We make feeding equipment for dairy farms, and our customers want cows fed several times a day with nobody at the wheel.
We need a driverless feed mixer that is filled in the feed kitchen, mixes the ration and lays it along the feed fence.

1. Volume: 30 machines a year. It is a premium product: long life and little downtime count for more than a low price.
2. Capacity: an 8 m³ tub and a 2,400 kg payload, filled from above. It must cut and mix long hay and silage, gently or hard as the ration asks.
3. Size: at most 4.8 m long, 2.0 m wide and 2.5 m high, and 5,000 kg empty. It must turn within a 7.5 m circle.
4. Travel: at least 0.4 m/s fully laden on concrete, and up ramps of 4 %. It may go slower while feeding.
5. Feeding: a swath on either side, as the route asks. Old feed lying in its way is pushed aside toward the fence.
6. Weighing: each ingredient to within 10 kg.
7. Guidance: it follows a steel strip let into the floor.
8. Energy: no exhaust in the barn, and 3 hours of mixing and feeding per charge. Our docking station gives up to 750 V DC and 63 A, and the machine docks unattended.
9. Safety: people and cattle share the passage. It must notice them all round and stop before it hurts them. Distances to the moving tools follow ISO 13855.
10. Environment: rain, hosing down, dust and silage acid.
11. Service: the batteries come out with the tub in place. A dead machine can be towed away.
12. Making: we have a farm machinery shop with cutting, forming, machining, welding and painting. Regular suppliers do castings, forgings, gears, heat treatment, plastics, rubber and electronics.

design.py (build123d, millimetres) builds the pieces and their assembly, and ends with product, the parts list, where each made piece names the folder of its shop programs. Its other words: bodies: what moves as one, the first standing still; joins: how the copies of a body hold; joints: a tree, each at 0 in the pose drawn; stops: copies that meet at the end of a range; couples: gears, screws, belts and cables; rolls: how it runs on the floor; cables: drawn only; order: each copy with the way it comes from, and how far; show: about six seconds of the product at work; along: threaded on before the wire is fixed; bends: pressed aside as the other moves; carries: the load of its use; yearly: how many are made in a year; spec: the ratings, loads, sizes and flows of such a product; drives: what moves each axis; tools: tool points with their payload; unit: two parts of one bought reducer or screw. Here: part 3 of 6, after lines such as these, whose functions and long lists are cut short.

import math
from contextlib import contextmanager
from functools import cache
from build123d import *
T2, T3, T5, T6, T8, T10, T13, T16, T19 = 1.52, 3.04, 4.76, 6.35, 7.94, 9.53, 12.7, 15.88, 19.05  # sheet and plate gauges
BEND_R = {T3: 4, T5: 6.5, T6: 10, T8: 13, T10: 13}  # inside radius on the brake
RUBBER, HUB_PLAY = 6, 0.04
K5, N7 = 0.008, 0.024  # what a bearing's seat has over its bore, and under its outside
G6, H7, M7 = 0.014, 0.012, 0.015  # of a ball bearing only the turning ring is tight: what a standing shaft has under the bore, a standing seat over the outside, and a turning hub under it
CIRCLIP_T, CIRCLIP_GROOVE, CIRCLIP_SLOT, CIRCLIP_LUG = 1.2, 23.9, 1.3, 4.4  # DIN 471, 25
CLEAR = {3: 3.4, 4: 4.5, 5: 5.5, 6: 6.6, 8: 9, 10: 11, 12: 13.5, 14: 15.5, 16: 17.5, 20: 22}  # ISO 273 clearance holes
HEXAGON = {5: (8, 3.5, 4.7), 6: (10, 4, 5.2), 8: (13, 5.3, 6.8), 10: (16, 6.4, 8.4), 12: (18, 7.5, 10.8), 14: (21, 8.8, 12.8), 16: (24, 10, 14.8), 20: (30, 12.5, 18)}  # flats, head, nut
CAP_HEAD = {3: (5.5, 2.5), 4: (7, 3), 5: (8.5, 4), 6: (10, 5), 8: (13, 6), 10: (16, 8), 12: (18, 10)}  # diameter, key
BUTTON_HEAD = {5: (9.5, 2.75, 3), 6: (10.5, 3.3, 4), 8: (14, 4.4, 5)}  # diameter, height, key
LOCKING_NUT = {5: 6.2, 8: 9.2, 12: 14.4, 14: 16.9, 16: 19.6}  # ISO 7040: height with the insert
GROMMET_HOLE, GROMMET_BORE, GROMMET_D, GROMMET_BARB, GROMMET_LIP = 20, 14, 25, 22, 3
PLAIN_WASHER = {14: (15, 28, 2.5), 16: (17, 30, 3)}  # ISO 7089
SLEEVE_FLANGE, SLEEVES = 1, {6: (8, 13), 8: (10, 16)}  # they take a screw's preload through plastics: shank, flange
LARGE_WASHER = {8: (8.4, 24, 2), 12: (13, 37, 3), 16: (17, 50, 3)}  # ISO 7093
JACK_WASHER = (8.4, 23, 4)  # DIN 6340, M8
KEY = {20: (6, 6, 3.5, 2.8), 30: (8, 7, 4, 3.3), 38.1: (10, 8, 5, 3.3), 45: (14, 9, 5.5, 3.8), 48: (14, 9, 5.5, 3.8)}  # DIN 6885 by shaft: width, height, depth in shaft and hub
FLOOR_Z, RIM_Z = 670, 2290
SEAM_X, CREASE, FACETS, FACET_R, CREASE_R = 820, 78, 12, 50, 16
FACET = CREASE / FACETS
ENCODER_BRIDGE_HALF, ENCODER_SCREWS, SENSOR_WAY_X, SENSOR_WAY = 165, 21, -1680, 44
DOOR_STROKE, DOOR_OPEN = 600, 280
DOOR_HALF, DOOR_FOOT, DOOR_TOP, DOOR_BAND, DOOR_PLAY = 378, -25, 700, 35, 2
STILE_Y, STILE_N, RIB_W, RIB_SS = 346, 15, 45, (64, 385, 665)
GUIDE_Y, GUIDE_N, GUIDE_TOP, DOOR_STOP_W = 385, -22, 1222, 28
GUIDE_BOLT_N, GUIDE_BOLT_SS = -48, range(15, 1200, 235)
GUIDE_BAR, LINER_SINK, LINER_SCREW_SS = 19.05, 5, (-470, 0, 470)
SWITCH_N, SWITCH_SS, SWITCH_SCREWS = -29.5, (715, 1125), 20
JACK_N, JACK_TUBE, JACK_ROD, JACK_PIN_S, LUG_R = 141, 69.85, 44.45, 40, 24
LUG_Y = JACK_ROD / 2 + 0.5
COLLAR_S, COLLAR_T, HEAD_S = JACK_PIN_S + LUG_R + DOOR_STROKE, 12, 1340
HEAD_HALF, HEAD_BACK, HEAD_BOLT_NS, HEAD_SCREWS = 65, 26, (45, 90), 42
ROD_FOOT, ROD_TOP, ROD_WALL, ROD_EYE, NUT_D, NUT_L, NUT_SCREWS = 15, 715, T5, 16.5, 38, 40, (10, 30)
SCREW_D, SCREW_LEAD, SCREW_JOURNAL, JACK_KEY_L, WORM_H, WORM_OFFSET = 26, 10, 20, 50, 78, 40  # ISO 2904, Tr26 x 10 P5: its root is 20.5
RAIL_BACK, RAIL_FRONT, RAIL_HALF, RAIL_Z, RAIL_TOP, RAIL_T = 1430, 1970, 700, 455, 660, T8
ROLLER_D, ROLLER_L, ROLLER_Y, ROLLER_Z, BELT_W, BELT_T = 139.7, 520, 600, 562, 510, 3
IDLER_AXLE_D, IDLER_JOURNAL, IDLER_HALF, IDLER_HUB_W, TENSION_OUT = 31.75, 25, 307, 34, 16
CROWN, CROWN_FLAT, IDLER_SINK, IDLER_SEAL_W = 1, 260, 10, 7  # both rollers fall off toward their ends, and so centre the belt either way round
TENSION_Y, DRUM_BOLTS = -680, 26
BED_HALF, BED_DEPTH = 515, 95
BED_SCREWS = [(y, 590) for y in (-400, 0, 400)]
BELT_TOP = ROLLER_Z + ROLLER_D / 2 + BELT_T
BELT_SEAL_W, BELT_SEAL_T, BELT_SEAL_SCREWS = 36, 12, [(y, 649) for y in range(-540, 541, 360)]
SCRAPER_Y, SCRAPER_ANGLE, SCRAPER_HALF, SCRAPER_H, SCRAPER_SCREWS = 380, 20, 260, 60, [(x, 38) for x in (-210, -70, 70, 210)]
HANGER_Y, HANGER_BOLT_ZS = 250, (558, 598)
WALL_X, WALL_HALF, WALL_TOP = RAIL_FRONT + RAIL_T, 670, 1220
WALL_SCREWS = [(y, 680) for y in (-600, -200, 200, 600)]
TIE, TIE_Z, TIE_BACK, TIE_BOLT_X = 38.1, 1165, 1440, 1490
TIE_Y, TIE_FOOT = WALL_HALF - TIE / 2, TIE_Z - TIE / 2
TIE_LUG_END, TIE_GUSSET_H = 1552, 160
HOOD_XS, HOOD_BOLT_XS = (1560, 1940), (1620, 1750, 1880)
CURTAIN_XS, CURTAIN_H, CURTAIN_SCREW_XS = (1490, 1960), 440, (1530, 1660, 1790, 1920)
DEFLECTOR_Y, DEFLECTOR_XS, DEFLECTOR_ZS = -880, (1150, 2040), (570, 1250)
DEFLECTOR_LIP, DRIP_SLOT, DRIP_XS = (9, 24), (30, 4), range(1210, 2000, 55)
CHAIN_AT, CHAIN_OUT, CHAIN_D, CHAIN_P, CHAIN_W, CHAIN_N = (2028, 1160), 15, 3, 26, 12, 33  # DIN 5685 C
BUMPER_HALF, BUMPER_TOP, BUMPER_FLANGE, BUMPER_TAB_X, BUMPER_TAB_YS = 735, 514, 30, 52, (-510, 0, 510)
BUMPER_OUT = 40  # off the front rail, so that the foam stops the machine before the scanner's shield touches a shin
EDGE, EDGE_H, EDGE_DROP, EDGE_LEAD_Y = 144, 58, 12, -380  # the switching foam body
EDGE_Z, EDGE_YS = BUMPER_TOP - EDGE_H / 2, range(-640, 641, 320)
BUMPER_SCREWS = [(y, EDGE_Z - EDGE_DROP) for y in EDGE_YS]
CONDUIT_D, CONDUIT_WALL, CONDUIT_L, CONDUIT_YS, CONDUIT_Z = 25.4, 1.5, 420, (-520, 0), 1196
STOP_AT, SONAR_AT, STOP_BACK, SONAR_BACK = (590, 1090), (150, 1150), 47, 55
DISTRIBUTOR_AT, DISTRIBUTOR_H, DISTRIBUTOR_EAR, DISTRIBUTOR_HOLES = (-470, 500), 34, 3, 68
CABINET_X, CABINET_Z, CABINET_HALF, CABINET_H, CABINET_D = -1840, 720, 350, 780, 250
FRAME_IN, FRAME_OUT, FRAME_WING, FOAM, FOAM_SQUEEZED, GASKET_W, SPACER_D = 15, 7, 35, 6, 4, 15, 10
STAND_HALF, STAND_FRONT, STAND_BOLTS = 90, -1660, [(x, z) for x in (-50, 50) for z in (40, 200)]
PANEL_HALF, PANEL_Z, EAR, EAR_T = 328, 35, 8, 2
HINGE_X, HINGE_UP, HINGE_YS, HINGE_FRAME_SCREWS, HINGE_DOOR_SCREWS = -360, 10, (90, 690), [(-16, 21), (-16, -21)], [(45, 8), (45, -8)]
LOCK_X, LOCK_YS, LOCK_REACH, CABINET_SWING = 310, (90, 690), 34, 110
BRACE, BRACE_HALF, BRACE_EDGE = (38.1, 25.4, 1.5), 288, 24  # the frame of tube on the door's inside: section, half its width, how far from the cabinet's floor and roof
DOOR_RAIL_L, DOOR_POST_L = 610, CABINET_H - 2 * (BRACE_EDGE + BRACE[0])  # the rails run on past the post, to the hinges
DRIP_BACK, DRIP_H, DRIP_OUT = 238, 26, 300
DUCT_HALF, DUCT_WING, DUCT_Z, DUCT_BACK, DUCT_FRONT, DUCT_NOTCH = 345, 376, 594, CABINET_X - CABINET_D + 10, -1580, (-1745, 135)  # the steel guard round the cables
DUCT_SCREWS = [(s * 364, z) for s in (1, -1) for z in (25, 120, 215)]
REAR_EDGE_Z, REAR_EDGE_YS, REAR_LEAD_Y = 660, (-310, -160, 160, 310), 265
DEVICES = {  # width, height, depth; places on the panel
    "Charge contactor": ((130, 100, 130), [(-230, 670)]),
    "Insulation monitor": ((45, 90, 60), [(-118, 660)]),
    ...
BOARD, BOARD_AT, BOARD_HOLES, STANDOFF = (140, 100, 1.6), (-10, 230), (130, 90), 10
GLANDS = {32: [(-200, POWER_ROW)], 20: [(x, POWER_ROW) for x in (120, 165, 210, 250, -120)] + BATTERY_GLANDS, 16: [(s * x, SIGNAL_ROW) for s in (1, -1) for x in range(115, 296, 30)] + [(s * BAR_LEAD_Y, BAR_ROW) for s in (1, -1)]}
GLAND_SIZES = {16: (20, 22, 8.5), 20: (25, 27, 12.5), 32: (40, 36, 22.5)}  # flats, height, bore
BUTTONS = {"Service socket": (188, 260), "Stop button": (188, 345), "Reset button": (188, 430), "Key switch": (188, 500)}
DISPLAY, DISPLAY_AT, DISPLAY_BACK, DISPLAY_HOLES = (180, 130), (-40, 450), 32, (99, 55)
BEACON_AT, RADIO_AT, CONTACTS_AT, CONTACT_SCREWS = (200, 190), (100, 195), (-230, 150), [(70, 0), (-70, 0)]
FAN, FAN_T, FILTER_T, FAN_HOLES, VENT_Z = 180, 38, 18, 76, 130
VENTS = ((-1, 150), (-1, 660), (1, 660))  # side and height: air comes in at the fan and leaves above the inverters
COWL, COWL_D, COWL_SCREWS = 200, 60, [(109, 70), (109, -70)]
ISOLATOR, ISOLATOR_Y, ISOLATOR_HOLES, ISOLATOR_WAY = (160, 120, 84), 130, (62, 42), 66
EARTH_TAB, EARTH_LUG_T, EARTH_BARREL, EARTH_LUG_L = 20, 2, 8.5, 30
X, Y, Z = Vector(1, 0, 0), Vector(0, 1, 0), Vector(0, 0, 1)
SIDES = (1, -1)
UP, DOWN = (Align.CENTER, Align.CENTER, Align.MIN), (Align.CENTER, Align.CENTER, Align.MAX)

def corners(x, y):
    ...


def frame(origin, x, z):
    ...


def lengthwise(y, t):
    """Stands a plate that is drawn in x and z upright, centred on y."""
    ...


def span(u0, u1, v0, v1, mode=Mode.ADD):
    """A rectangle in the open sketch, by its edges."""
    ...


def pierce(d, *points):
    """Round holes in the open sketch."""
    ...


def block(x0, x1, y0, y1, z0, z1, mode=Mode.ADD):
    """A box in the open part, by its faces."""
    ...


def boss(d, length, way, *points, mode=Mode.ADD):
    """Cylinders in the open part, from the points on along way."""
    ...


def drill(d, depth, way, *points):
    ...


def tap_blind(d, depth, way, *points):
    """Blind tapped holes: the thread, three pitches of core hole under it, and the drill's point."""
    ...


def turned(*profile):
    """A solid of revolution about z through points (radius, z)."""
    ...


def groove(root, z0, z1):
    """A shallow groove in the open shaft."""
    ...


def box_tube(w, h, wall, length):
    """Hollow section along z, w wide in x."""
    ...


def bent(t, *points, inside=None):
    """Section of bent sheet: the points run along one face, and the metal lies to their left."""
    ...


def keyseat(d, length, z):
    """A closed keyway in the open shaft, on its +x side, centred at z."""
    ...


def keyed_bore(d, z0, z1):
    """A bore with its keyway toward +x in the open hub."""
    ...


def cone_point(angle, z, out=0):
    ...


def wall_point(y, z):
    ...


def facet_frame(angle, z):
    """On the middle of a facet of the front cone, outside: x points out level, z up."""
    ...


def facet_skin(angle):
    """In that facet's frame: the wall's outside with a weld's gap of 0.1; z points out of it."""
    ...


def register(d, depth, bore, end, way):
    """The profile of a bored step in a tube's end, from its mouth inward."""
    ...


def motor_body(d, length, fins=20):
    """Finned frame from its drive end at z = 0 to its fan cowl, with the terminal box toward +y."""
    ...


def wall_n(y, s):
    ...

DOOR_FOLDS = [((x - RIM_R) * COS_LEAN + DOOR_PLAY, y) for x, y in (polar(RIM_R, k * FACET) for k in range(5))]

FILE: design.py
def door_n(y, depth=T5):
    """The door's face at y, depth outside its inner one."""
    (n0, y0), (n1, y1) = next((pair for pair in zip(DOOR_FOLDS, DOOR_FOLDS[1:]) if abs(y) <= pair[1][1]), DOOR_FOLDS[-2:])
    slope = (n1 - n0) / (y1 - y0)
    return n0 + slope * (abs(y) - y0) + depth * math.hypot(1, slope)


def across_door(half):
    return [half, *[y for _, y in DOOR_FOLDS[3:0:-1]], 0, *[-y for _, y in DOOR_FOLDS[1:4]], -half]


def make_door_plate():
    with BuildPart() as plate:
        with BuildSketch():
            add(bent(T5, *[(door_n(y, 0), y) for y in across_door(DOOR_HALF)], inside=FACET_R))
        extrude(amount=DOOR_TOP + DOOR_BAND - DOOR_FOOT)
        with Locations((0, 0, DOOR_TOP - DOOR_FOOT)):
            Box(2 * RIB_W, 2 * (HEAD_HALF + T10 + 8), DOOR_BAND, align=UP, mode=Mode.SUBTRACT)  # room of the jack's brackets
    return plate.part


def make_door_rib():
    inner = [(door_n(y) + 0.2, y) for y in across_door(STILE_Y)]
    tip = door_n(STILE_Y) + RIB_W
    with BuildPart() as rib:
        with BuildSketch():
            with BuildLine():
                Polyline((tip, STILE_Y), *inner, (tip, -STILE_Y))
                ThreePointArc((tip, -STILE_Y), (door_n(0) + RIB_W, 0), (tip, STILE_Y))
            make_face()
        extrude(amount=T6)
    return rib.part


def make_door_stile():
    with BuildPart() as stile:
        with BuildSketch() as bar:
            span(door_n(STILE_Y), STILE_N, DOOR_FOOT, DOOR_TOP)
            fillet(bar.vertices().group_by(Axis.X)[-1].sort_by(Axis.Y)[-1], 12)
        extrude(amount=T6)
    return stile.part


def make_door_lug():
    root = door_n(LUG_Y)
    with BuildPart() as lug:
        with BuildSketch():
            Polygon((root, -5), (JACK_N, JACK_PIN_S - LUG_R), (JACK_N, JACK_PIN_S + LUG_R), (root, JACK_PIN_S + LUG_R), align=None)
            with Locations((JACK_N, JACK_PIN_S)):
                Circle(LUG_R)
            pierce(16.3, (JACK_N, JACK_PIN_S))
        extrude(amount=T10)
    return lug.part


def make_door_guide():
    foot = DOOR_FOOT - 2 * T10
    with BuildPart() as guide:
        with BuildSketch():
            Polygon((wall_n(GUIDE_Y, 0) + 0.1, -16), (wall_n(GUIDE_Y, 0) + 16, foot), (GUIDE_N, foot), (GUIDE_N, GUIDE_TOP), (wall_n(GUIDE_Y, GUIDE_TOP) + 0.1, GUIDE_TOP), align=None)
            pierce(CLEAR[8], *[(GUIDE_BOLT_N, s) for s in GUIDE_BOLT_SS])
            pierce(4, *[(SWITCH_N, s + k * SWITCH_SCREWS) for s in SWITCH_SS for k in SIDES])
        extrude(amount=T6)
    return guide.part


def make_door_stop():
    """A bar from guide to guide, under the floor's edge"""
    with BuildPart() as stop:
        with BuildSketch():
            Rectangle(DOOR_STOP_W, 2 * GUIDE_Y)
        extrude(amount=T16)
    return stop.part


LINER_Y = STILE_Y + T6 + 1
BAR_HALF = GUIDE_BAR / 2 + 0.15
LINER_SECTION = [(door_n(LINER_Y) + 1, LINER_Y), *[(GUIDE_BOLT_N + n, LINER_Y + y) for n, y in ((-7, 0), (-7, LINER_SINK), (7, LINER_SINK), (7, 0))], (-30, LINER_Y),
                 (-30, GUIDE_Y), *[(GUIDE_BOLT_N + n, GUIDE_Y - y) for n, y in ((BAR_HALF, 0), (BAR_HALF, GUIDE_BAR), (-BAR_HALF, GUIDE_BAR), (-BAR_HALF, 0))], (door_n(GUIDE_Y) + 1, GUIDE_Y)]
LINER_MID = (GUIDE_BOLT_SS[0] + GUIDE_BOLT_SS[-1]) / 2
LINER_HALF, LINER_WEB = LINER_MID - GUIDE_BOLT_SS[0] + 28, GUIDE_Y - LINER_Y - GUIDE_BAR - LINER_SINK


def make_guide_liner():
    """Its bevel holds the door's edge against the wall. It bears on the steel bar in its groove over its whole length, and grows along it with the warmth."""
    with BuildPart() as liner:
        with BuildSketch():
            Polygon(*LINER_SECTION, align=None)
        extrude(amount=LINER_HALF, both=True)
        drill(CLEAR[10], GUIDE_Y - LINER_Y, -Y, *[(GUIDE_BOLT_N, GUIDE_Y, s) for s in LINER_SCREW_SS])
    return liner.part


def make_guide_bar():
    """Takes the feed's thrust from the liner to the guide"""
    with BuildPart() as bar:
        Box(GUIDE_BAR, GUIDE_BAR, 2 * LINER_HALF)
        drill(8, GUIDE_BAR, -Y, *[(0, GUIDE_BAR / 2, s - LINER_MID) for s in GUIDE_BOLT_SS])
        drill(6, GUIDE_BAR, -Y, *[(0, GUIDE_BAR / 2, s) for s in LINER_SCREW_SS])
    return bar.part


SWITCH_T = 24


def make_door_switch():
    """It lies on the guide at z = 0; its head reaches round the edge to 3 from the door's stile. The two mark 15 and 425 of opening, and the encoder counts from there."""
    with BuildPart() as switch:
        block(-7, 26, -36, 36, 0, SWITCH_T)
        fillet(switch.edges().filter_by(Axis.Z), 4)
        boss(14, GUIDE_Y + T6 - LINER_Y - 2, -Z, (17, 0, 0))
        drill(CLEAR[4], SWITCH_T, Z, (0, SWITCH_SCREWS), (0, -SWITCH_SCREWS))
    return switch.part


def make_jack_bracket():
    low, high = DOOR_TOP + DOOR_STROKE + 4, HEAD_S + 105
    with BuildPart() as bracket:
        with BuildSketch() as plate:
            Polygon((wall_n(HEAD_HALF, low) + 0.1, low), (112, low), (112, high - 45), (wall_n(HEAD_HALF, high) + 0.1, high), align=None)
            fillet(plate.vertices().group_by(Axis.X)[-1], 12)
            pierce(CLEAR[10], *[(n, HEAD_S - T19 / 2) for n in HEAD_BOLT_NS])
        extrude(amount=T10)
    return bracket.part


JACK_BEARING = (SCREW_JOURNAL, 47, 14, 28.6)  # 6204: bore, outside, width, inner ring
HEAD_WAY, HEAD_THREAD, HEAD_SEAT = 40, 19, JACK_BEARING[1] + H7


def make_jack_head():
    """About the screw, its top on z = 0."""
    with BuildPart() as head:
        with BuildSketch() as plate:
            span(HEAD_BACK - JACK_N, 60, -HEAD_HALF, HEAD_HALF)
            fillet(plate.vertices(), 6)
            pierce(HEAD_WAY, (0, 0))
            pierce(CLEAR[6], *corners(HEAD_SCREWS, HEAD_SCREWS))
        extrude(amount=-T19)
        drill(HEAD_SEAT, JACK_BEARING[2], -Z, (0, 0, 0))
        for s in SIDES:
            tap_blind(10, HEAD_THREAD, Y * -s, *[(n - JACK_N, s * HEAD_HALF, -T19 / 2) for n in HEAD_BOLT_NS])
    return head.part


JACK_TUBE_L = HEAD_S - T19 - T6 - COLLAR_S - COLLAR_T
COLLAR_SCREWS, COLLAR_THREAD = [(s * (JACK_TUBE - T6) / 2, 0) for s in SIDES], 6


def make_jack_flange():
    """It is welded on the tube, and held under the head by the gearmotor's screws: so no weld comes near the bearing's seat."""
    with BuildPart() as flange:
        with BuildSketch():
            RectangleRounded(2 * HEAD_SCREWS + 22, 2 * HEAD_SCREWS + 22, 8)
            RectangleRounded(JACK_ROD + 10, JACK_ROD + 10, 4, mode=Mode.SUBTRACT)
            pierce(CLEAR[6], *corners(HEAD_SCREWS, HEAD_SCREWS))
        extrude(amount=-T6)
    return flange.part


def make_jack_tube():
    with BuildPart() as tube:
        add(box_tube(JACK_TUBE, JACK_TUBE, T6, JACK_TUBE_L))
        tap_blind(3, COLLAR_THREAD, Z, *COLLAR_SCREWS)
    return tube.part


def make_jack_collar():
    with BuildPart() as collar:
        with BuildSketch():
            RectangleRounded(JACK_TUBE + 14, JACK_TUBE + 14, 12)
            RectangleRounded(JACK_ROD + 0.6, JACK_ROD + 0.6, 3, mode=Mode.SUBTRACT)
            pierce(CLEAR[3], *COLLAR_SCREWS)
        extrude(amount=COLLAR_T)
    return collar.part


NUT_SEAT = register(NUT_D + 0.1, NUT_L, JACK_ROD - 2 * ROD_WALL, ROD_TOP - ROD_FOOT, -1)


def make_jack_rod():
    """From its foot at z = 0. Its top is bored through seam and flats, for the round nut to seat in."""
    length = ROD_TOP - ROD_FOOT
    with BuildPart() as rod:
        add(box_tube(JACK_ROD, JACK_ROD, ROD_WALL, length))
        add(turned((0, length), *NUT_SEAT[:3], (0, length - NUT_L)), mode=Mode.SUBTRACT)
        drill(ROD_EYE, JACK_ROD, Y, (0, -JACK_ROD / 2, JACK_PIN_S - ROD_FOOT))
        drill(CLEAR[5], JACK_ROD, Y, *[(0, -JACK_ROD / 2, length - z) for z in NUT_SCREWS])
    return rod.part


def make_jack_nut():
    """Its top lies on z = 0."""
    with BuildPart() as nut:
        Cylinder(NUT_D / 2, NUT_L, align=DOWN)
        chamfer(nut.edges().filter_by(GeomType.CIRCLE), 0.5)
        drill(SCREW_D + 0.1, NUT_L, -Z, (0, 0, 0))
        drill(5, NUT_D, Y, *[(0, -NUT_D / 2, -z) for z in NUT_SCREWS])
    return nut.part


def make_jack_screw():
    """About the top of the jack's head; the thread stops short of a plain shoulder, and the journal for bearing and gearbox lies inside its root."""
    foot, seat, r = ROD_TOP - NUT_L - 12 - HEAD_S, -JACK_BEARING[2], SCREW_JOURNAL / 2
    with BuildPart() as screw:
        add(turned((0, foot), (SCREW_D / 2 - 2, foot), (SCREW_D / 2, foot + 2), (SCREW_D / 2, seat), (r + K5 / 2, seat), (r + K5 / 2, -1), (r, 0), (r, WORM_H - 1.5), (r - 1, WORM_H - 0.5), (0, WORM_H - 0.5)))
        drill(8, 20, -Z, (0, 0, WORM_H))
        keyseat(SCREW_JOURNAL, JACK_KEY_L, WORM_H / 2)
    return screw.part


DOOR_MOTOR_D, DOOR_MOTOR_L, DOOR_MOTOR_Y = 123, 205, -78


def make_door_gearmotor():
    with BuildPart() as case:
        block(-52, 74, -52, 52, 0, WORM_H - 1)
        fillet(case.edges().filter_by(Axis.Y), 5)
        boss(70, -DOOR_MOTOR_Y, -Y, (WORM_OFFSET, 0, WORM_H / 2))
        with Locations(frame((WORM_OFFSET, DOOR_MOTOR_Y, WORM_H / 2), X, -Y)):
            add(motor_body(DOOR_MOTOR_D, DOOR_MOTOR_L))
        drill(28.8, WORM_H, Z, (0, 0, 0))
        drill(61, 25, Z, (0, 0, WORM_H / 2 - 12.5))  # room of the worm wheel
        drill(6, 14, Z, *corners(HEAD_SCREWS, HEAD_SCREWS))
    return case.part


def make_jack_washer():
    """The door hangs on it: it bridges the bore of the gearmotor's hollow shaft, and clamps that and the bearing on the screw's shoulder."""
    return washer(*JACK_WASHER)


def make_door_output():
    with BuildPart() as hollow:
        Cylinder(14.2, WORM_H, align=UP)
        boss(60, 24, Z, (0, 0, WORM_H / 2 - 12))
        keyed_bore(SCREW_JOURNAL, 0, WORM_H)
    return hollow.part


# ================================================================ cross conveyor; plates across the machine are drawn in y and z
HANGER_BOLTS = [(s * HANGER_Y, z) for s in SIDES for z in HANGER_BOLT_ZS]
DRUM_SCREWS = [(ROLLER_Y + s * DRUM_BOLTS, ROLLER_Z) for s in SIDES]
DISTRIBUTOR_SCREWS = [(DISTRIBUTOR_AT[0] + s * DISTRIBUTOR_HOLES, DISTRIBUTOR_AT[1]) for s in SIDES]
EDGE_LEAD = (EDGE_LEAD_Y, EDGE_Z - EDGE_DROP)
BED_TOP = BELT_TOP - BELT_T - 0.5

def rail_holes():
    """What both rails have, in the open sketch."""
    pierce(CLEAR[6], *BED_SCREWS)
    pierce(CLEAR[8], *DRUM_SCREWS)
    pierce(8, *BELT_SEAL_SCREWS)
    with Locations((-ROLLER_Y, ROLLER_Z)):
        SlotOverall(65, IDLER_JOURNAL + 0.3, mode=Mode.SUBTRACT)


def make_rear_rail():
    """Its horns close the gap to the cone."""
    horn = [(555, RAIL_TOP), (640, 1000), (RAIL_HALF, 1000), (RAIL_HALF, RAIL_Z)]
    with BuildPart() as rail:
        with BuildSketch():
            Polygon(*horn, *[(-y, z) for y, z in horn[::-1]], align=None)
            rail_holes()
            pierce(8, *HANGER_BOLTS)
            pierce(5, *DISTRIBUTOR_SCREWS)
            pierce(18, (ROLLER_Y, ROLLER_Z))
        extrude(amount=RAIL_T)
    return rail.part


def make_front_rail():
    with BuildPart() as rail:
        with BuildSketch():
            span(-RAIL_HALF, RAIL_HALF, RAIL_Z, WALL_SCREWS[0][1] + 16)
            rail_holes()
            pierce(8, *WALL_SCREWS)
            pierce(CLEAR[8], *BUMPER_SCREWS)
            pierce(14, EDGE_LEAD)
        extrude(amount=RAIL_T)
    return rail.part


def make_tension_lug():
    with BuildPart() as lug:
        with BuildSketch():
            span(-TENSION_OUT, 16, -22, 22)
            pierce(CLEAR[10], (0, 0))
        extrude(amount=T10)
    return lug.part


def make_slider_bed():
    half, top = (RAIL_FRONT - RAIL_BACK) / 2, BED_TOP
    with BuildPart() as bed:
        with BuildSketch(Plane.XZ):
            add(bent(T6, (half, top - BED_DEPTH), (half, top), (-half, top), (-half, top - BED_DEPTH)))
        extrude(amount=BED_HALF, both=True)
        drill(6, 2 * half, X, *[(-half, y, z) for y, z in BED_SCREWS])
        drill(12, T6, X, *[(-half, y, z) for y, z in HANGER_BOLTS])
    return bed.part


def make_conveyor_hanger():
    """Its upright leg carries the rear rail at x = 0."""
    with BuildPart() as hanger:
        with BuildSketch(Plane.XZ):
            add(bent(T10, (0, HANGER_BOLT_ZS[0] - 25), (0, FLOOR_Z), (-220, FLOOR_Z)))
        extrude(amount=50, both=True)
        drill(CLEAR[8], T10, -X, *[(0, 0, z) for z in HANGER_BOLT_ZS])
    return hanger.part


def make_drum_stator():
    end = (RAIL_FRONT - RAIL_BACK) / 2
    half = [(0, end), (40, end), (40, end - 25), (22, end - 25), (22, 150), (52, 150)]
    with BuildPart() as stator:
        add(turned(*half, *[(r, -z) for r, z in half[::-1]]))
        for s in SIDES:
            drill(8, 16, Z * -s, (DRUM_BOLTS, 0, s * end), (-DRUM_BOLTS, 0, s * end))
    return stator.part


CROWNED = [(ROLLER_D / 2 - CROWN, ROLLER_L / 2), (ROLLER_D / 2, CROWN_FLAT / 2)]


def make_drum_shell():
    end, seat = ROLLER_L / 2, (RAIL_FRONT - RAIL_BACK) / 2 - 25.1
    half = [*CROWNED[::-1], (40.1, end), (40.1, seat), (22.1, seat), (22.1, seat - 18), (ROLLER_D / 2 - 5, seat - 18)]
    return turned(*half, *[(r, -z) for r, z in half[::-1]])


IDLER_BEARING = (IDLER_JOURNAL, 52, 15, 33.6)  # 6205
IDLER_BORE, IDLER_SEAT = ROLLER_D - 2 * T5, IDLER_BEARING[1] - M7
IDLER_REGISTER, IDLER_DISC = 132, 14  # bored for each hub in one chucking with the crown
IDLER_MOUTH = register(IDLER_REGISTER, IDLER_DISC, IDLER_BORE, ROLLER_L / 2, -1)


def make_idler_tube():
    half = [*IDLER_MOUTH[::-1], *CROWNED]
    return turned(*half, *[(r, -z) for r, z in half[::-1]])


IDLER_HUB_OUTSIDE = [(34, -IDLER_HUB_W), (35, 1 - IDLER_HUB_W), (35, -IDLER_DISC), (IDLER_REGISTER / 2 - 0.05, -IDLER_DISC), (IDLER_REGISTER / 2 - 0.05, -4), (35, -4), (35, -1), (34, 0)]
IDLER_HUB_INSIDE = [(22, -IDLER_HUB_W), (22, -IDLER_SINK - IDLER_BEARING[2]), (IDLER_SEAT / 2, -IDLER_SINK - IDLER_BEARING[2]), (IDLER_SEAT / 2, -0.5), (IDLER_SEAT / 2 + 0.5, 0)]


def make_idler_hub():
    return turned(*IDLER_HUB_OUTSIDE, *IDLER_HUB_INSIDE[::-1])


IDLER_CLIP = ROLLER_L / 2 - IDLER_SINK
IDLER_SHOULDER, TENSION_AT = IDLER_CLIP - IDLER_BEARING[2], (RAIL_FRONT - RAIL_BACK) / 2 + RAIL_T + TENSION_OUT
IDLER_END = [(IDLER_AXLE_D / 2, IDLER_SHOULDER), ((IDLER_JOURNAL - G6) / 2, IDLER_SHOULDER), ((IDLER_JOURNAL - G6) / 2, IDLER_HALF - 1), (IDLER_JOURNAL / 2 - 1, IDLER_HALF)]


def make_idler_axle():
    with BuildPart() as axle:
        add(turned((0, -IDLER_HALF), *[(r, -z) for r, z in IDLER_END[::-1]], *IDLER_END, (0, IDLER_HALF)))
        for s in SIDES:
            groove(CIRCLIP_GROOVE, s * IDLER_CLIP, s * (IDLER_CLIP + CIRCLIP_SLOT))
        drill(10, 2 * IDLER_JOURNAL, X, *[(-IDLER_JOURNAL, 0, s * TENSION_AT) for s in SIDES])
    return axle.part


def make_cross_belt():
    with BuildPart() as belt:
        with BuildSketch():
            SlotCenterToCenter(2 * ROLLER_Y, ROLLER_D + 2 * BELT_T)
            SlotCenterToCenter(2 * ROLLER_Y, ROLLER_D, mode=Mode.SUBTRACT)
        extrude(amount=BELT_W / 2, both=True)
    return belt.part


BELT_SEAL_SECTION = [(0, -2.5), (BELT_SEAL_T, -2.5), (BELT_SEAL_T, 0.5), (BELT_SEAL_W, 0.5), (BELT_SEAL_W, 3), (BELT_SEAL_T, 6), (BELT_SEAL_T, 25), (0, 25)]


def make_belt_seal():
    """It lies on the rail at x = 0, with the belt's top at y = 0: its lip covers the belt's edge, and its foot keeps that edge off the steel"""
    with BuildPart() as seal:
        with BuildSketch():
            Polygon(*BELT_SEAL_SECTION, align=None)
        extrude(amount=ROLLER_Y, both=True)
        drill(CLEAR[12], BELT_SEAL_T, X, *[(0, z - BELT_TOP, y) for y, z in BELT_SEAL_SCREWS])
    return seal.part


RETURN_Z = ROLLER_Z - ROLLER_D / 2  # the inside of the belt's lower run


def scraper_plate(foot, head, t):
    with BuildPart() as plate:
        with BuildSketch():
            span(-SCRAPER_HALF, SCRAPER_HALF, foot, head)
            pierce(CLEAR[8], *SCRAPER_SCREWS)
        extrude(amount=t)
    return plate.part


def make_scraper_holder():
    """It hangs aslant under the bed"""
    return scraper_plate(15, BED_TOP - T6 - RETURN_Z, T3)


def make_belt_scraper():
    """Ploughs what has fallen into the belt's loop over the edge, before it reaches the roller"""
    return scraper_plate(0, SCRAPER_H, RUBBER)


def make_front_wall():
    """Its inner face lies on x = 0."""
    with BuildPart() as wall:
        with BuildSketch(Plane.XZ):
            add(bent(T3, (T3, WALL_SCREWS[0][1] - 18), (T3, WALL_TOP), (-22, WALL_TOP)))
        extrude(amount=WALL_HALF, both=True)
        drill(CLEAR[8], T3, X, *[(0, y, z) for y, z in WALL_SCREWS])
        drill(22.3, T3, X, (0, *STOP_AT))  # IEC 60947-5-1 panel hole
        drill(30.5, T3, X, (0, *SONAR_AT))
    return wall.part


def make_conduit():
    """Keeps straw off the leads along the front wall"""
    with BuildPart() as tube:
        with BuildSketch():
            Circle(CONDUIT_D / 2)
            pierce(CONDUIT_D - 2 * CONDUIT_WALL, (0, 0))
        extrude(amount=CONDUIT_L)
    return tube.part


def make_conduit_bush():
    r = CONDUIT_D / 2 - CONDUIT_WALL
    return turned((r - 1.2, 2), (CONDUIT_D / 2 - 0.3, 2), (CONDUIT_D / 2 - 0.3, 0), (r + 0.02, 0), (r + 0.02, -11), (r - 0.5, -12), (r - 1.2, -12))


def make_rail_cover():
    z = WALL_SCREWS[0][1]
    with BuildPart() as cover:
        with BuildSketch(Plane.XZ):
            add(bent(T3, (0, z + 25), (0, z - 25), (BUMPER_OUT + 33, z - 120), (BUMPER_OUT + 33, BUMPER_TOP + 8)))
        extrude(amount=RAIL_HALF, both=True)
        drill(CLEAR[8], T3, X, *[(0, y, z) for y, z in WALL_SCREWS])
    return cover.part


def tie(side):
    """Along z from its mitred end at the tub; x runs across the machine, y up."""
    with BuildPart() as bar:
        with Locations((0, 0, -TIE)):
            add(box_tube(TIE, TIE, T5, WALL_X - TIE_BACK + TIE))
        split(bisect_by=Plane(origin=(0, 0, 0), z_dir=(side, 0, 1)))
        drill(CLEAR[10], TIE, Y, (0, -TIE / 2, TIE_BOLT_X - TIE_BACK))
        if side < 0:
            drill(CLEAR[8], TIE, Y, *[(0, -TIE / 2, x - TIE_BACK) for x in HOOD_BOLT_XS])
        else:
            drill(5, T5, -X, *[(TIE / 2, 0, x - TIE_BACK) for x in CURTAIN_SCREW_XS])
    return bar.part


def make_near_tie():
    return tie(-1)


def make_far_tie():
    return tie(1)


def make_tie_lug():
    """About its bolt, which draws the tie down on it: so the tie stands out stiffly and carries the trough's front."""
    root = [wall_point(TIE_Y - 32, TIE_FOOT), cone_point(8 * FACET, TIE_FOOT), wall_point(TIE_Y + 32, TIE_FOOT)]
    with BuildPart() as lug:
        with BuildSketch():
            Polygon(*[(p.X + 0.1 - TIE_BOLT_X, p.Y - TIE_Y) for p in root], (TIE_LUG_END - TIE_BOLT_X, 22), (TIE_LUG_END - TIE_BOLT_X, -22), align=None)
            pierce(10, (0, 0))
        extrude(amount=T13 / 2, both=True)
    return lug.part


def tie_gusset(side):
    """It meets the wall aslant, and its root is bevelled to it."""
    top, angle = TIE_FOOT - T13, side * 7.5 * FACET
    root = [(wall_point(TIE_Y, z).X - T10, z) for z in (top, top - TIE_GUSSET_H)]
    with BuildPart() as gusset:
        with BuildSketch():
            Polygon(*root, (TIE_LUG_END - 6, top - 14), (TIE_LUG_END - 6, top), align=None)
        extrude(amount=T10)
        split(bisect_by=Plane(lengthwise(side * TIE_Y, T10).inverse() * facet_frame(angle, top) * facet_skin(angle)))
    return gusset.part


def make_near_gusset():
    return tie_gusset(-1)


def make_far_gusset():
    return tie_gusset(1)


def make_deflector_hood():
    """Its top lies on z = 0, and the edges that carry the deflector on y = 0."""
    reach = -DEFLECTOR_Y - TIE_Y + TIE / 2
    with BuildPart() as hood:
        with BuildSketch(Plane.XZ):
            add(bent(T5, (HOOD_XS[1], -320), (HOOD_XS[1], 0), (HOOD_XS[0], 0), (HOOD_XS[0], -320), inside=BEND_R[T6]))
        extrude(amount=-reach)
        with BuildSketch(Plane.YZ.offset(HOOD_XS[0])):
            Polygon((30, -320), (reach, -320), (reach, -40), align=None)
        extrude(amount=HOOD_XS[1] - HOOD_XS[0], mode=Mode.SUBTRACT)
        drill(CLEAR[8], T5, -Z, *[(x, -DEFLECTOR_Y - TIE_Y, 0) for x in HOOD_BOLT_XS])
    return hood.part


def make_deflector():
    """Its inner face lies on y = 0."""
    (back, front), (foot, top), (out, high) = DEFLECTOR_XS, DEFLECTOR_ZS, DEFLECTOR_LIP
    with BuildPart() as plate:
        with BuildSketch(Plane.YZ.offset(back)):
            add(bent(T3, (-out, foot), (0, foot + high), (0, top), inside=BEND_R[T5]))
        extrude(amount=front - back)
        top_edges = plate.edges().filter_by(Axis.Y).group_by(Axis.Z)[-1].sort_by(Axis.X)
        fillet(top_edges[0], 35)
        fillet(top_edges[-1], 75)
        drill(CLEAR[5], T3, -Y, (CHAIN_AT[0], 0, CHAIN_AT[1]))
        with BuildSketch(Plane(origin=(0, -out, foot), x_dir=X, z_dir=(0, -high, out))):  # the row of slots in the lip
            with Locations(*[(x, 7) for x in DRIP_XS]):
                SlotOverall(*DRIP_SLOT)
        extrude(amount=T3, mode=Mode.SUBTRACT)
    return plate.part


def make_chain():
    r = (CHAIN_W - CHAIN_D) / 2
    side = (CHAIN_P + CHAIN_D) / 2 - r
    with BuildPart() as link:
        with BuildLine(Plane.XZ):
            Line((-r, 0), (-r, side))
            ThreePointArc((-r, side), (0, side + r), (r, side))
            Line((r, side), (r, -side))
            ThreePointArc((r, -side), (0, -side - r), (-r, -side))
            Line((-r, -side), (-r, 0))
        with BuildSketch():
            with Locations((-r, 0)):
                Circle(CHAIN_D / 2)
        sweep()
    step = CHAIN_P - 0.02
    return Part([Location((0, 0, -CHAIN_P / 2 - k * step), (0, 0, 90 * (k % 2))) * link.part.solid() for k in range(CHAIN_N)])


def make_chain_spacer():
    return washer(5.3, SPACER_D, CHAIN_OUT)


def make_curtain():
    with BuildPart() as curtain:
        with BuildSketch():
            span(*CURTAIN_XS, TIE / 2 - CURTAIN_H, TIE / 2)
            pierce(CLEAR[5], *[(x, 0) for x in CURTAIN_SCREW_XS])
        extrude(amount=RUBBER)
    return curtain.part


def make_curtain_strip():
    with BuildPart() as bar:
        with BuildSketch():
            span(*CURTAIN_XS, -15, 15)
            pierce(CLEAR[5], *[(x, 0) for x in CURTAIN_SCREW_XS])
        extrude(amount=T3)
    return bar.part


def make_bumper_spacer():
    """It is welded on the bumper's back, round a bolt"""
    return washer(8.4, 20, BUMPER_OUT)


def make_bumper():
    """It backs the foam body and holds its skin down by three tabs; its back lies on x = 0."""
    top, reach = BUMPER_TOP + T3, BUMPER_TAB_X + 10
    with BuildPart() as bumper:
        with BuildSketch(Plane.XZ):
            add(bent(T3, (BUMPER_FLANGE, top), (0, top), (0, RAIL_Z)))
        extrude(amount=BUMPER_HALF, both=True)
        with BuildSketch(Plane.XY.offset(BUMPER_TOP)) as tabs:
            for y in BUMPER_TAB_YS:
                span(BUMPER_FLANGE, reach, y - 20, y + 20)
            fillet(tabs.vertices().group_by(Axis.X)[-1], 8)
            pierce(CLEAR[6], *[(BUMPER_TAB_X, y) for y in BUMPER_TAB_YS])
        extrude(amount=T3)
        drill(CLEAR[8], T3, X, *[(0, y, z) for y, z in BUMPER_SCREWS])
        drill(14, T3, X, (0, *EDGE_LEAD))
    return bumper.part


def foam_bumper(half, studs, tabs=()):
    """A switching foam body on an aluminium rail, whose back lies on z = 0. It trips within 15 and gives 100; from 0.3 m/s the laden machine stands in 60."""
    with BuildPart() as foam:
        block(-half, half, -EDGE_H / 2, EDGE_H / 2, 0, EDGE)
        fillet(foam.edges().filter_by(Axis.X).group_by(Axis.Z)[-1], 22)
        chamfer(foam.edges().filter_by(Axis.X).group_by(Axis.Z)[0], BEND_R[T3])
        drill(8, 14, Z, *[(y, -EDGE_DROP) for y in studs])
        for y in tabs:
            drill(6, 12, -Y, (y, EDGE_H / 2, BUMPER_TAB_X - T3))
    return foam.part


def make_safety_edge():
    return foam_bumper(BUMPER_HALF, EDGE_YS, BUMPER_TAB_YS)


def make_rear_safety_edge():
    return foam_bumper(DUCT_WING, REAR_EDGE_YS)


def panel_device(thread, depth):
    """Collar and threaded barrel of a device in a panel whose front lies on z = 0."""
    return turned((0, -depth), (thread / 2, -depth), (thread / 2, 0), (thread / 2 + 4, 0), (thread / 2 + 4, 11), (0, 11))


def make_stop_button():
    with BuildPart() as button:
        add(turned((0, 11), (9, 11), (9, 20), (20, 20), (20, 39), (0, 39)))
        fillet(button.edges().group_by(Axis.Z)[-1], 9)
        add(panel_device(22, STOP_BACK))
    return button.part


def make_button_cap():
    """It is screwed on the stop button in place of its nut, and seals contacts and lead against the wall"""
    deep = STOP_BACK - T3 + 4
    return turned((11, 0), (19, 0), (19, deep + 3), (8, deep + 3), (8, deep + 10), (3.1, deep + 10), (3.1, deep), (16, deep), (16, 6), (11, 6))


def make_reset_button():
    with BuildPart() as button:
        add(panel_device(22, STOP_BACK))
        Cylinder(11, 14, align=UP)
    return button.part


def make_service_socket():
    with BuildPart() as inlet:
        add(panel_device(22, STOP_BACK))
        Cylinder(13, 24, align=UP)  # screw cap
    return inlet.part


def make_key_switch():
    with BuildPart() as switch:
        add(panel_device(22, STOP_BACK))
        block(-1.5, 1.5, -11, 11, 11, 36)
    return switch.part


def make_sonar():
    with BuildPart() as sonar:
        add(panel_device(30, SONAR_BACK))
        boss(56, 22, Z, (0, 0, 4))
    return sonar.part


def make_panel_nut(thread):
    with BuildPart() as nut:
        with BuildSketch():
            RegularPolygon(thread / 2 + 3.5, 6, major_radius=False)
            pierce(thread, (0, 0))
        extrude(amount=6)
    return nut.part


def make_distributor():
    with BuildPart() as box:
        Box(120, 56, DISTRIBUTOR_H, align=UP)
        fillet(box.edges().filter_by(Axis.Z), 6)
        Box(2 * DISTRIBUTOR_HOLES + 16, 24, DISTRIBUTOR_EAR, align=UP)
        drill(CLEAR[5], DISTRIBUTOR_EAR, Z, *[(s * DISTRIBUTOR_HOLES, 0) for s in SIDES])
    return box.part


# ================================================================ cabinet
CABINET = frame((CABINET_X, 0, CABINET_Z + T8), -Y, -X)
DOOR_Z = CABINET_D + T5 + FOAM_SQUEEZED


def make_cabinet_shell():
    with BuildPart() as shell:
        with BuildSketch(Plane.XZ):
            add(bent(T3, (-CABINET_HALF, CABINET_D), (-CABINET_HALF, 0), (CABINET_HALF, 0), (CABINET_HALF, CABINET_D)))
        extrude(amount=-CABINET_H)
        for s, y in VENTS:
            with BuildSketch(Plane.YZ.offset(s * (CABINET_HALF - T3 / 2))):
                with Locations((y, VENT_Z)):
                    with GridLocations(16, 0, 9, 1):
                        SlotOverall(140, 11, rotation=90)
            extrude(amount=T3, both=True, mode=Mode.SUBTRACT)
            drill(CLEAR[4], T3, X * -s, *[(s * CABINET_HALF, y + u, VENT_Z + v) for u, v in corners(FAN_HOLES, FAN_HOLES)])
            drill(4, T3, X * -s, *[(s * CABINET_HALF, y + u, VENT_Z + v) for u, v in COWL_SCREWS])
        drill(CLEAR[5], T3, -X, *[(CABINET_HALF, ISOLATOR_Y + u, VENT_Z + v) for u, v in corners(*ISOLATOR_HOLES)])
        drill(ISOLATOR_WAY, T3, -X, (CABINET_HALF, ISOLATOR_Y, VENT_Z))  # the isolator's sealed back covers it
    return shell.part


def make_cabinet_floor():
    with BuildPart() as floor:
        with BuildSketch():
            span(-DUCT_WING, DUCT_WING, 0, CABINET_D)
            pierce(8, *STAND_BOLTS, *DUCT_SCREWS)
            for thread, places in GLANDS.items():
                pierce(thread, *places)
        extrude(amount=T8)
    return floor.part


def door_outline(over, side=None, mode=Mode.ADD):
    """In the open sketch: so far over the cabinet's walls, or by side at its sides."""
    with Locations((0, CABINET_H / 2)):
        RectangleRounded(2 * (CABINET_HALF + (side or over)), CABINET_H + 2 * over, 6, mode=mode)


def hinge_screws(points):
    return [(HINGE_X + x, at + y) for at in HINGE_YS for x, y in points]


def make_cabinet_frame():
    with BuildPart() as flange:
        with BuildSketch():
            door_outline(FRAME_OUT, FRAME_WING)
            door_outline(-FRAME_IN, mode=Mode.SUBTRACT)
            pierce(5, *hinge_screws(HINGE_FRAME_SCREWS))
        extrude(amount=T5)
    return flange.part


def make_cabinet_gasket():
    """Drawn free; hinges and locks squeeze it by a third."""
    with BuildPart() as gasket:
        with BuildSketch():
            door_outline(2 - FRAME_IN + GASKET_W)
            door_outline(2 - FRAME_IN, mode=Mode.SUBTRACT)
        extrude(amount=FOAM)
    return gasket.part


def make_cabinet_roof():
    with BuildPart() as roof:
        with BuildSketch() as plate:
            span(-CABINET_HALF - 8, CABINET_HALF + 8, -8, CABINET_D)
            fillet(plate.vertices().group_by(Axis.Y)[0], 8)
            pierce(22.3, BEACON_AT, RADIO_AT)
            pierce(26, CONTACTS_AT)
            pierce(CLEAR[6], *[(CONTACTS_AT[0] + x, CONTACTS_AT[1] + y) for x, y in CONTACT_SCREWS])
        extrude(amount=T3)
    return roof.part


def make_drip_hood():
    """It stands on the roof at y = 0, dams the roof's water and sheds the rest in front of the door."""
    with BuildPart() as hood:
        with BuildSketch(Plane.YZ):
            add(bent(T3, (0, DRIP_BACK), (DRIP_H, DRIP_BACK), (DRIP_H - 12, DRIP_OUT)))
        extrude(amount=CABINET_HALF + 8, both=True)
    return hood.part


def make_cabinet_door_rail():
    """Rails and posts are stitched to the door and to each other, and keep its edges straight: 1.7 of the gasket's 2 of squeeze is left at the worst place."""
    with BuildPart() as rail:
        add(box_tube(*BRACE, DOOR_RAIL_L))
    return rail.part


def make_cabinet_door_post():
    with BuildPart() as post:
        add(box_tube(*BRACE, DOOR_POST_L))
        drill(4, BRACE[2], Y, (0, -BRACE[1] / 2, 20))  # vent
    return post.part


DISPLAY_SCREWS = corners(*DISPLAY_HOLES)


def make_cabinet_door():
    with BuildPart() as door:
        with BuildSketch():
            door_outline(FRAME_OUT)
            pierce(22.3, *BUTTONS.values(), *[(LOCK_X, y) for y in LOCK_YS])
            pierce(CLEAR[5], *hinge_screws(HINGE_DOOR_SCREWS))
            pierce(CLEAR[4], *[(DISPLAY_AT[0] + x, DISPLAY_AT[1] + y) for x, y in DISPLAY_SCREWS])
            with Locations(DISPLAY_AT):
                Rectangle(DISPLAY[0] + 1, DISPLAY[1] + 1, mode=Mode.SUBTRACT)
        extrude(amount=T3)
    return door.part


HINGE_FOOT, HINGE_LEAF = -HINGE_UP - T3 - FOAM_SQUEEZED, 7  # from the pin down to the frame; the base's thickness, 1 less than the door leaf's


def make_hinge_base():
    """About its pin, which runs along y."""
    with BuildPart() as base:
        block(-24, -3, -30, 30, HINGE_FOOT, HINGE_FOOT + HINGE_LEAF)
        for s in SIDES:
            boss(12, 15, Y * s, (0, s * 15, 0))
            block(-8, -3, s * 15, s * 30, HINGE_FOOT, 0)
        boss(6, 60, Y, (0, -30, 0))
        with BuildSketch(Plane.XZ):  # the stop that the open leaf meets
            Polygon((-15, HINGE_FOOT), (-7, HINGE_FOOT), (-7, 4), *[tuple(Vector(reach, HINGE_LEAF + 1 - HINGE_UP).rotate(Axis.Z, CABINET_SWING))[:2] for reach in (7.5, 20)], (-15, 14), align=None)
        extrude(amount=14, both=True)
        drill(CLEAR[5], HINGE_LEAF, Z, *[(x, y, HINGE_FOOT) for x, y in HINGE_FRAME_SCREWS])
    return base.part


def make_hinge_leaf():
    with BuildPart() as leaf:
        boss(12, 29.6, Y, (0, -14.8, 0))
        block(3, 54, -14.8, 14.8, -HINGE_UP, HINGE_LEAF + 1 - HINGE_UP)
        drill(6.1, 30, Y, (0, -15, 0))
        drill(5, HINGE_LEAF + 1, Z, *[(x, y, -HINGE_UP) for x, y in HINGE_DOOR_SCREWS])
    return leaf.part


LOCK_DEPTH = T3 + FOAM_SQUEEZED + T5  # from the door's face to the back of the frame


def make_lock_housing():
    with BuildPart() as housing:
        add(panel_device(22, LOCK_DEPTH - 0.2))
        drill(12.1, 40, Z, (0, 0, -20))
        drill(17, 8, -Z, (0, 0, 11))
    return housing.part


def make_lock_insert():
    with BuildPart() as insert:
        add(turned((0, -LOCK_DEPTH), (6, -LOCK_DEPTH), (6, 3.1), (8, 3.1), (8, 5), (0, 5)))
        block(-4, 4, -4, 4, 5, 10)  # for the square key
        block(-4, 4, -4, 4, -LOCK_DEPTH - 2.8, -LOCK_DEPTH)
        drill(6, 10, Z, (0, 0, -LOCK_DEPTH - 2.8))
    return insert.part


def make_lock_tongue():
    with BuildPart() as tongue:
        with BuildSketch(Plane.XY.offset(-LOCK_DEPTH)):
            Circle(9)
            span(0, LOCK_REACH, -9, 9)
            Rectangle(8.05, 8.05, mode=Mode.SUBTRACT)
        extrude(amount=-3)
        for s in SIDES:  # ramps that draw the door on to its gasket
            with BuildSketch(Plane.YZ.offset(12)):
                Polygon((s * 2, -LOCK_DEPTH), (s * 9, -LOCK_DEPTH), (s * 9, -LOCK_DEPTH - 2.5), align=None)
            extrude(amount=LOCK_REACH, dir=X, mode=Mode.SUBTRACT)
    return tongue.part


def make_operator_panel():
    wide, high = DISPLAY
    with BuildPart() as panel:
        with BuildSketch():
            RectangleRounded(wide + 34, high + 24, 8)
        extrude(amount=12)
        Box(wide, high, DISPLAY_BACK, align=DOWN)
        block(-77, 77, -43, 43, 11, 12, mode=Mode.SUBTRACT)  # screen
        drill(4, 9, Z, *DISPLAY_SCREWS)
    return panel.part


def make_vent_cowl():
    """It lies on the wall at z = 0 with x upward, and is open below."""
    half = COWL / 2
    with BuildPart() as cowl:
        for wall, mode in ((0, Mode.ADD), (T2, Mode.SUBTRACT)):
            with BuildSketch(Plane.XZ):
                Polygon((-half, 0), (half - wall, 0), (half - wall, 12), (half - 45 - wall, COWL_D - wall), (-half, COWL_D - wall), align=None)
            extrude(amount=half - wall, both=True, mode=mode)
        block(half, half + 17, -half, half, 0, T2)
        drill(CLEAR[4], T2, Z, *COWL_SCREWS)
    return cowl.part


def duct_notch(by=0):
    """The front edge of the guard's floor, which follows the rear plough; by moves it back."""
    (x, y), slant = DUCT_NOTCH, by * math.sqrt(2)
    half = [(x - by, y - by + slant), (DUCT_FRONT, y + DUCT_FRONT - x + slant)]
    return [*half[::-1], *[(u, -v) for u, v in half]]


def make_cable_guard():
    """A steel trough round all the cables, from the cabinet's glands to inside the rear plough."""
    top = CABINET_Z - T3
    half = [(DUCT_HALF, DUCT_Z), (DUCT_HALF, top), (DUCT_WING, top)]
    with BuildPart() as guard:
        with BuildSketch(Plane.YZ.offset(DUCT_BACK)):
            add(bent(T3, *[(-y, z) for y, z in half[::-1]], *half))
        extrude(amount=DUCT_FRONT - DUCT_BACK)
        with BuildSketch(Plane.XY.offset(DUCT_Z)):
            Polygon(*duct_notch(), align=None)
        extrude(amount=T3, mode=Mode.SUBTRACT)
        drill(CLEAR[8], T3, Z, *[(CABINET_X - z, y, top) for y, z in DUCT_SCREWS])
        drill(10, T3, Z, *[(DUCT_BACK + 40, y, DUCT_Z) for y in (-300, 0, 300)])  # drains
    return guard.part


def make_edge_trim():
    """Pushed on the guard's front edge, where the cables leave it."""
    with BuildPart() as trim:
        for reach, over, mode in ((-2, 2.5, Mode.ADD), (0, 0, Mode.SUBTRACT)):
            with BuildSketch(Plane.XY.offset(-over)):
                Polygon(*duct_notch(8), *duct_notch(reach)[::-1], align=None)
            extrude(amount=T3 + 2 * over, mode=mode)
    return trim.part


def make_guard_end():
    """It carries the rear bumper, and bears on the stand's top."""
    with BuildPart() as end:
        with BuildSketch() as plate:
            span(-DUCT_WING, DUCT_WING, DUCT_Z - 6, CABINET_Z - 0.5)
            fillet(plate.vertices().group_by(Axis.Y)[0], 10)
            pierce(CLEAR[8], *[(y, REAR_EDGE_Z - EDGE_DROP) for y in REAR_EDGE_YS])
            pierce(14, (REAR_LEAD_Y, REAR_EDGE_Z - EDGE_DROP))
        extrude(amount=T6)
    return end.part


DEVICE_SCREWS = [(x, y + s * (size[1] / 2 + EAR)) for size, places in DEVICES.values() for x, y in places for s in SIDES]
BOARD_SCREWS = corners(BOARD_HOLES[0] / 2, BOARD_HOLES[1] / 2)


def make_mounting_panel():
    with BuildPart() as panel:
        with BuildSketch(Plane.XZ.offset(-50)):
            add(bent(T5, (PANEL_HALF, T3), (PANEL_HALF, PANEL_Z), (-PANEL_HALF, PANEL_Z), (-PANEL_HALF, T3)))
        extrude(amount=75 - CABINET_H)
        drill(5, T5, -Z, *[(x, y, PANEL_Z) for x, y in DEVICE_SCREWS])
        drill(3, T5, -Z, *[(BOARD_AT[0] + x, BOARD_AT[1] + y, PANEL_Z) for x, y in BOARD_SCREWS])
    return panel.part


def make_device(name):
    """A bought unit in its case, with an ear above and below."""
    wide, high, deep = DEVICES[name][0]
    with BuildPart() as device:
        Box(wide, high, deep, align=UP)
        fillet(device.edges().group_by(Axis.Z)[-1], 3)
        with Locations((0, 0.2 * high, deep)):
            Box(wide - 16, 0.3 * high, 3, mode=Mode.SUBTRACT)  # display or label field
        Box(min(wide, 60) - 10, high + 4 * EAR, EAR_T, align=UP)
        drill(CLEAR[5], EAR_T, Z, *[(0, s * (high / 2 + EAR)) for s in SIDES])
    return device.part


def make_control_board():
    with BuildPart() as board:
        with BuildSketch():
            Rectangle(*BOARD[:2])
            pierce(3.2, *BOARD_SCREWS)
        extrude(amount=BOARD[2])
    return board.part


def make_standoff():
    with BuildPart() as standoff:
        with BuildSketch():
            RegularPolygon(2.75, 6, major_radius=False)
        extrude(amount=STANDOFF)
        Cylinder(1.5, 6, align=DOWN)
        drill(3, 7, -Z, (0, 0, STANDOFF))
    return standoff.part


def make_gland(thread):
    flats, high, bore = GLAND_SIZES[thread]
    with BuildPart() as gland:
        add(turned((0, -8), (thread / 2, -8), (thread / 2, 0), (0.48 * flats, 0), (0.48 * flats, 0.75 * high), (bore / 2 + 1, high), (0, high)))
        with BuildSketch():
            RegularPolygon(flats / 2, 6, major_radius=False)
        extrude(amount=6)
        drill(bore, high + 8, Z, (0, 0, -8))
    return gland.part


def make_beacon():
    with BuildPart() as beacon:
        Cylinder(35, 110, align=UP)
        fillet(beacon.edges().group_by(Axis.Z)[-1], 20)
        Cylinder(11, 16, align=DOWN)
    return beacon.part


def make_radio():
    with BuildPart() as radio:
        Cylinder(30, 45, align=UP)
        fillet(radio.edges().group_by(Axis.Z)[-1], 18)
        Cylinder(11, 16, align=DOWN)
    return radio.part


def make_charging_contacts():
    """Its six contacts lie at the bottom of sleeves too narrow for a finger, in a funnel that opens toward -y under a sloping roof."""
    with BuildPart() as dock:
        with BuildSketch(Plane.YZ):
            Polygon((-75, 0), (75, 0), (75, 110), (0, 135), (-75, 110), align=None)
        extrude(amount=100, both=True)
        with BuildSketch(Plane.XZ.offset(75)):
            span(-90, 90, 30, 100)
        extrude(amount=-50, taper=20, mode=Mode.SUBTRACT)
        drill(10, 60, Y, *[(x, -25, 65) for x in range(-60, 61, 24)])
        drill(6, 14, Z, *CONTACT_SCREWS)
    return dock.part


def make_cabinet_fan():
    with BuildPart() as fan:
        with BuildSketch():
            RectangleRounded(FAN, FAN, 8)
            pierce(FAN - 10, (0, 0))
            Circle(32)
            with PolarLocations(57, 5):
                Rectangle(62, 18, rotation=15)
            pierce(4, *corners(FAN_HOLES, FAN_HOLES))
        extrude(amount=FAN_T)
    return fan.part


def make_exit_filter():
    with BuildPart() as holder:
        with BuildSketch():
            RectangleRounded(FAN, FAN, 8)
            with GridLocations(FAN_HOLES - 4, FAN_HOLES - 4, 2, 2):
                Rectangle(FAN_HOLES - 7, FAN_HOLES - 7, mode=Mode.SUBTRACT)
            pierce(4, *corners(FAN_HOLES, FAN_HOLES))
        extrude(amount=FILTER_T)
    return holder.part


def make_battery_isolator():
    long, wide, deep = ISOLATOR
    with BuildPart() as switch:
        Box(long, wide, deep, align=UP)
        fillet(switch.edges().filter_by(Axis.Z), 8)
        boss(66, 8, Z, (0, 0, deep))
        block(-32, 32, -7, 7, deep + 8, deep + 30)
        drill(5, 16, Z, *corners(*ISOLATOR_HOLES))
    return switch.part


def make_earth_tab():
    """About its screw; it is welded on by the edge toward -x, and stays bare."""
    with BuildPart() as tab:
        with BuildSketch() as plate:
            span(-EARTH_TAB, 12, -12, 12)
            fillet(plate.vertices().group_by(Axis.X)[-1], 6)
            pierce(6, (0, 0))
        extrude(amount=-T6)
    return tab.part


def make_earth_lug():
    with BuildPart() as lug:
        with BuildSketch():
            SlotCenterPoint((5, 0), (10, 0), 12)
            pierce(6.4, (0, 0))
        extrude(amount=EARTH_LUG_T)
        boss(EARTH_BARREL, 18, -X, (EARTH_LUG_L, 0, EARTH_BARREL / 2 + 0.1))
    return lug.part


def make_grommet():
    """The sheet lies under z = 0."""
    inner, neck, lip = GROMMET_BORE / 2, GROMMET_HOLE / 2, GROMMET_D / 2
    return turned((inner, GROMMET_LIP), (lip, GROMMET_LIP), (lip, 0), (neck, 0), (neck, -T3), (GROMMET_BARB / 2, -T3), (neck - 0.5, -T3 - GROMMET_LIP), (inner, -T3 - GROMMET_LIP))


def make_cable_bush():
    """Lines the sensors' way through the steering plate."""
    r = SENSOR_WAY / 2
    return turned((r - 2, 2), (r + 4, 2), (r + 4, 0), (r + 0.02, 0), (r + 0.02, -19), (r - 0.5, -20), (r - 2, -20))


# ================================================================ standard parts
def shank(d, length):
    lead = min(0.6, 0.12 * d)
    return turned((0, 0), (d / 2, 0), (d / 2, lead - length), (d / 2 - lead, -length), (0, -length))


def hexagon(flats, height):
    with BuildPart() as body:
        with BuildSketch():
            RegularPolygon(flats / 2, 6, major_radius=False)
        extrude(amount=height)
        edge = 0.062 * flats
        add(turned((0, 0), (flats / 2, 0), (0.58 * flats, edge), (0.58 * flats, height - edge), (flats / 2, height), (0, height)), mode=Mode.INTERSECT)
    return body.part


def socket(key, top, depth):
    with BuildSketch(Plane.XY.offset(top), mode=Mode.PRIVATE) as recess:
        RegularPolygon(key / 2, 6, major_radius=False)
    extrude(recess.sketch, amount=-depth, mode=Mode.SUBTRACT)


@cache
def make_hex_bolt(d, length):
    with BuildPart() as bolt:
        add(hexagon(*HEXAGON[d][:2]))
        add(shank(d, length))
    return bolt.part


@cache
def make_cap_screw(d, length):
    head, key = CAP_HEAD[d]
    with BuildPart() as screw:
        add(turned((0, 0), (head / 2, 0), (head / 2, 0.9 * d), (head / 2 - 0.09 * d, d), (0, d)))
        add(shank(d, length))
        socket(key, d, 0.55 * d)
    return screw.part


@cache
def make_button_screw(d, length):
    head, high, key = BUTTON_HEAD[d]
    with BuildPart() as screw:
        add(turned((0, 0), (head / 2, 0), (head / 2, 0.15 * high), (0.45 * head, 0.4 * high), (0.62 * key, high), (0, high)))
        add(shank(d, length))
        socket(key, high, 0.6 * high)
    return screw.part


@cache
def make_set_screw(length):
    with BuildPart() as screw:
        add(shank(8, length))
        socket(4, 0, 3.9)
    return screw.part


@cache
def make_nut(d):
    with BuildPart() as nut:
        add(hexagon(HEXAGON[d][0], HEXAGON[d][2]))
        drill(d, HEXAGON[d][2], Z, (0, 0, 0))
    return nut.part


@cache
def make_locking_nut(d):
    flats, _, high = HEXAGON[d]
    with BuildPart() as nut:
        add(hexagon(flats, high))
        add(turned((0, high), (0.47 * flats, high), (0.47 * flats, LOCKING_NUT[d] - 0.07 * flats), (0.4 * flats, LOCKING_NUT[d]), (0, LOCKING_NUT[d])))
        drill(d, LOCKING_NUT[d], Z, (0, 0, 0))
    return nut.part


def washer(bore, outside, t):
    return turned((bore / 2, 0), (outside / 2, 0), (outside / 2, t), (bore / 2, t))


def make_plain_washer(d):
    return washer(*PLAIN_WASHER[d])


def make_large_washer(d):
    return washer(*LARGE_WASHER[d])


def make_sleeve(d, length):
    """Its flange bears on z = 0."""
    bore, (outside, flange) = d / 2 + 0.2, SLEEVES[d]
    return turned((bore, -length), (outside / 2, -length), (outside / 2, 0), (flange / 2, 0), (flange / 2, SLEEVE_FLANGE), (bore, SLEEVE_FLANGE))

@cache
def make_key(d, length):
    """It lies in its keyway on the +x side of a shaft along z."""
    width, height, depth, _ = KEY[d]
    with BuildPart() as key:
        with BuildSketch(Plane(origin=(d / 2 - depth, 0, 0), x_dir=Z, z_dir=X)):
            SlotOverall(length, width)
        extrude(amount=height)
    return key.part


def make_circlip():
    inner, gap, lug = CIRCLIP_GROOVE / 2, 4.2, 4
    with BuildPart() as ring:
        with BuildSketch():
            with Locations((0, 0.6)):
                Circle(inner + 2.4)
            span(-gap / 2 - lug, gap / 2 + lug, -2 * inner, 0)
            Circle(inner + CIRCLIP_LUG, mode=Mode.INTERSECT)
            pierce(CIRCLIP_GROOVE, (0, 0))
            span(-gap / 2, gap / 2, -2 * inner, 0, mode=Mode.SUBTRACT)
            pierce(2, *[(s * (gap + lug) / 2, -inner - 1.8) for s in SIDES])
        extrude(amount=CIRCLIP_T)
    return ring.part


def make_bearing_outer(size):
    bore, outside, width, inner = size
    return turned((inner / 2 + 0.05, 0), (outside / 2 - 0.3, 0), (outside / 2, 0.3), (outside / 2, width - 0.3), (outside / 2 - 0.3, width), (inner / 2 + 0.05, width))


def make_bearing_inner(size):
    bore, outside, width, inner = size
    return turned((bore / 2 + 0.6, 0), (inner / 2, 0), (inner / 2, width), (bore / 2 + 0.6, width), (bore / 2, width - 0.6), (bore / 2, 0.6))


# ================================================================ where each copy sits, in the order of assembly
# Welds are MAG, stainless to carbon steel with 309L wire; lugs and brackets are tacked with the piece that they carry bolted between them.
# Every screw in a tapped hole, set screws too, goes in with medium thread locker.
PLACES, BODIES, JOINS, STEPS, STANDARD = {}, {"chassis": []}, [], [[]], {}
FLIP, HALF_TURN = Rot(180, 0, 0), Rot(0, 0, 180)
ENDS = (Location(), HALF_TURN)


def axis_of(place, way=Z):
    """A direction of that place, in the product."""
    return (place * Pos(way)).position - place.position
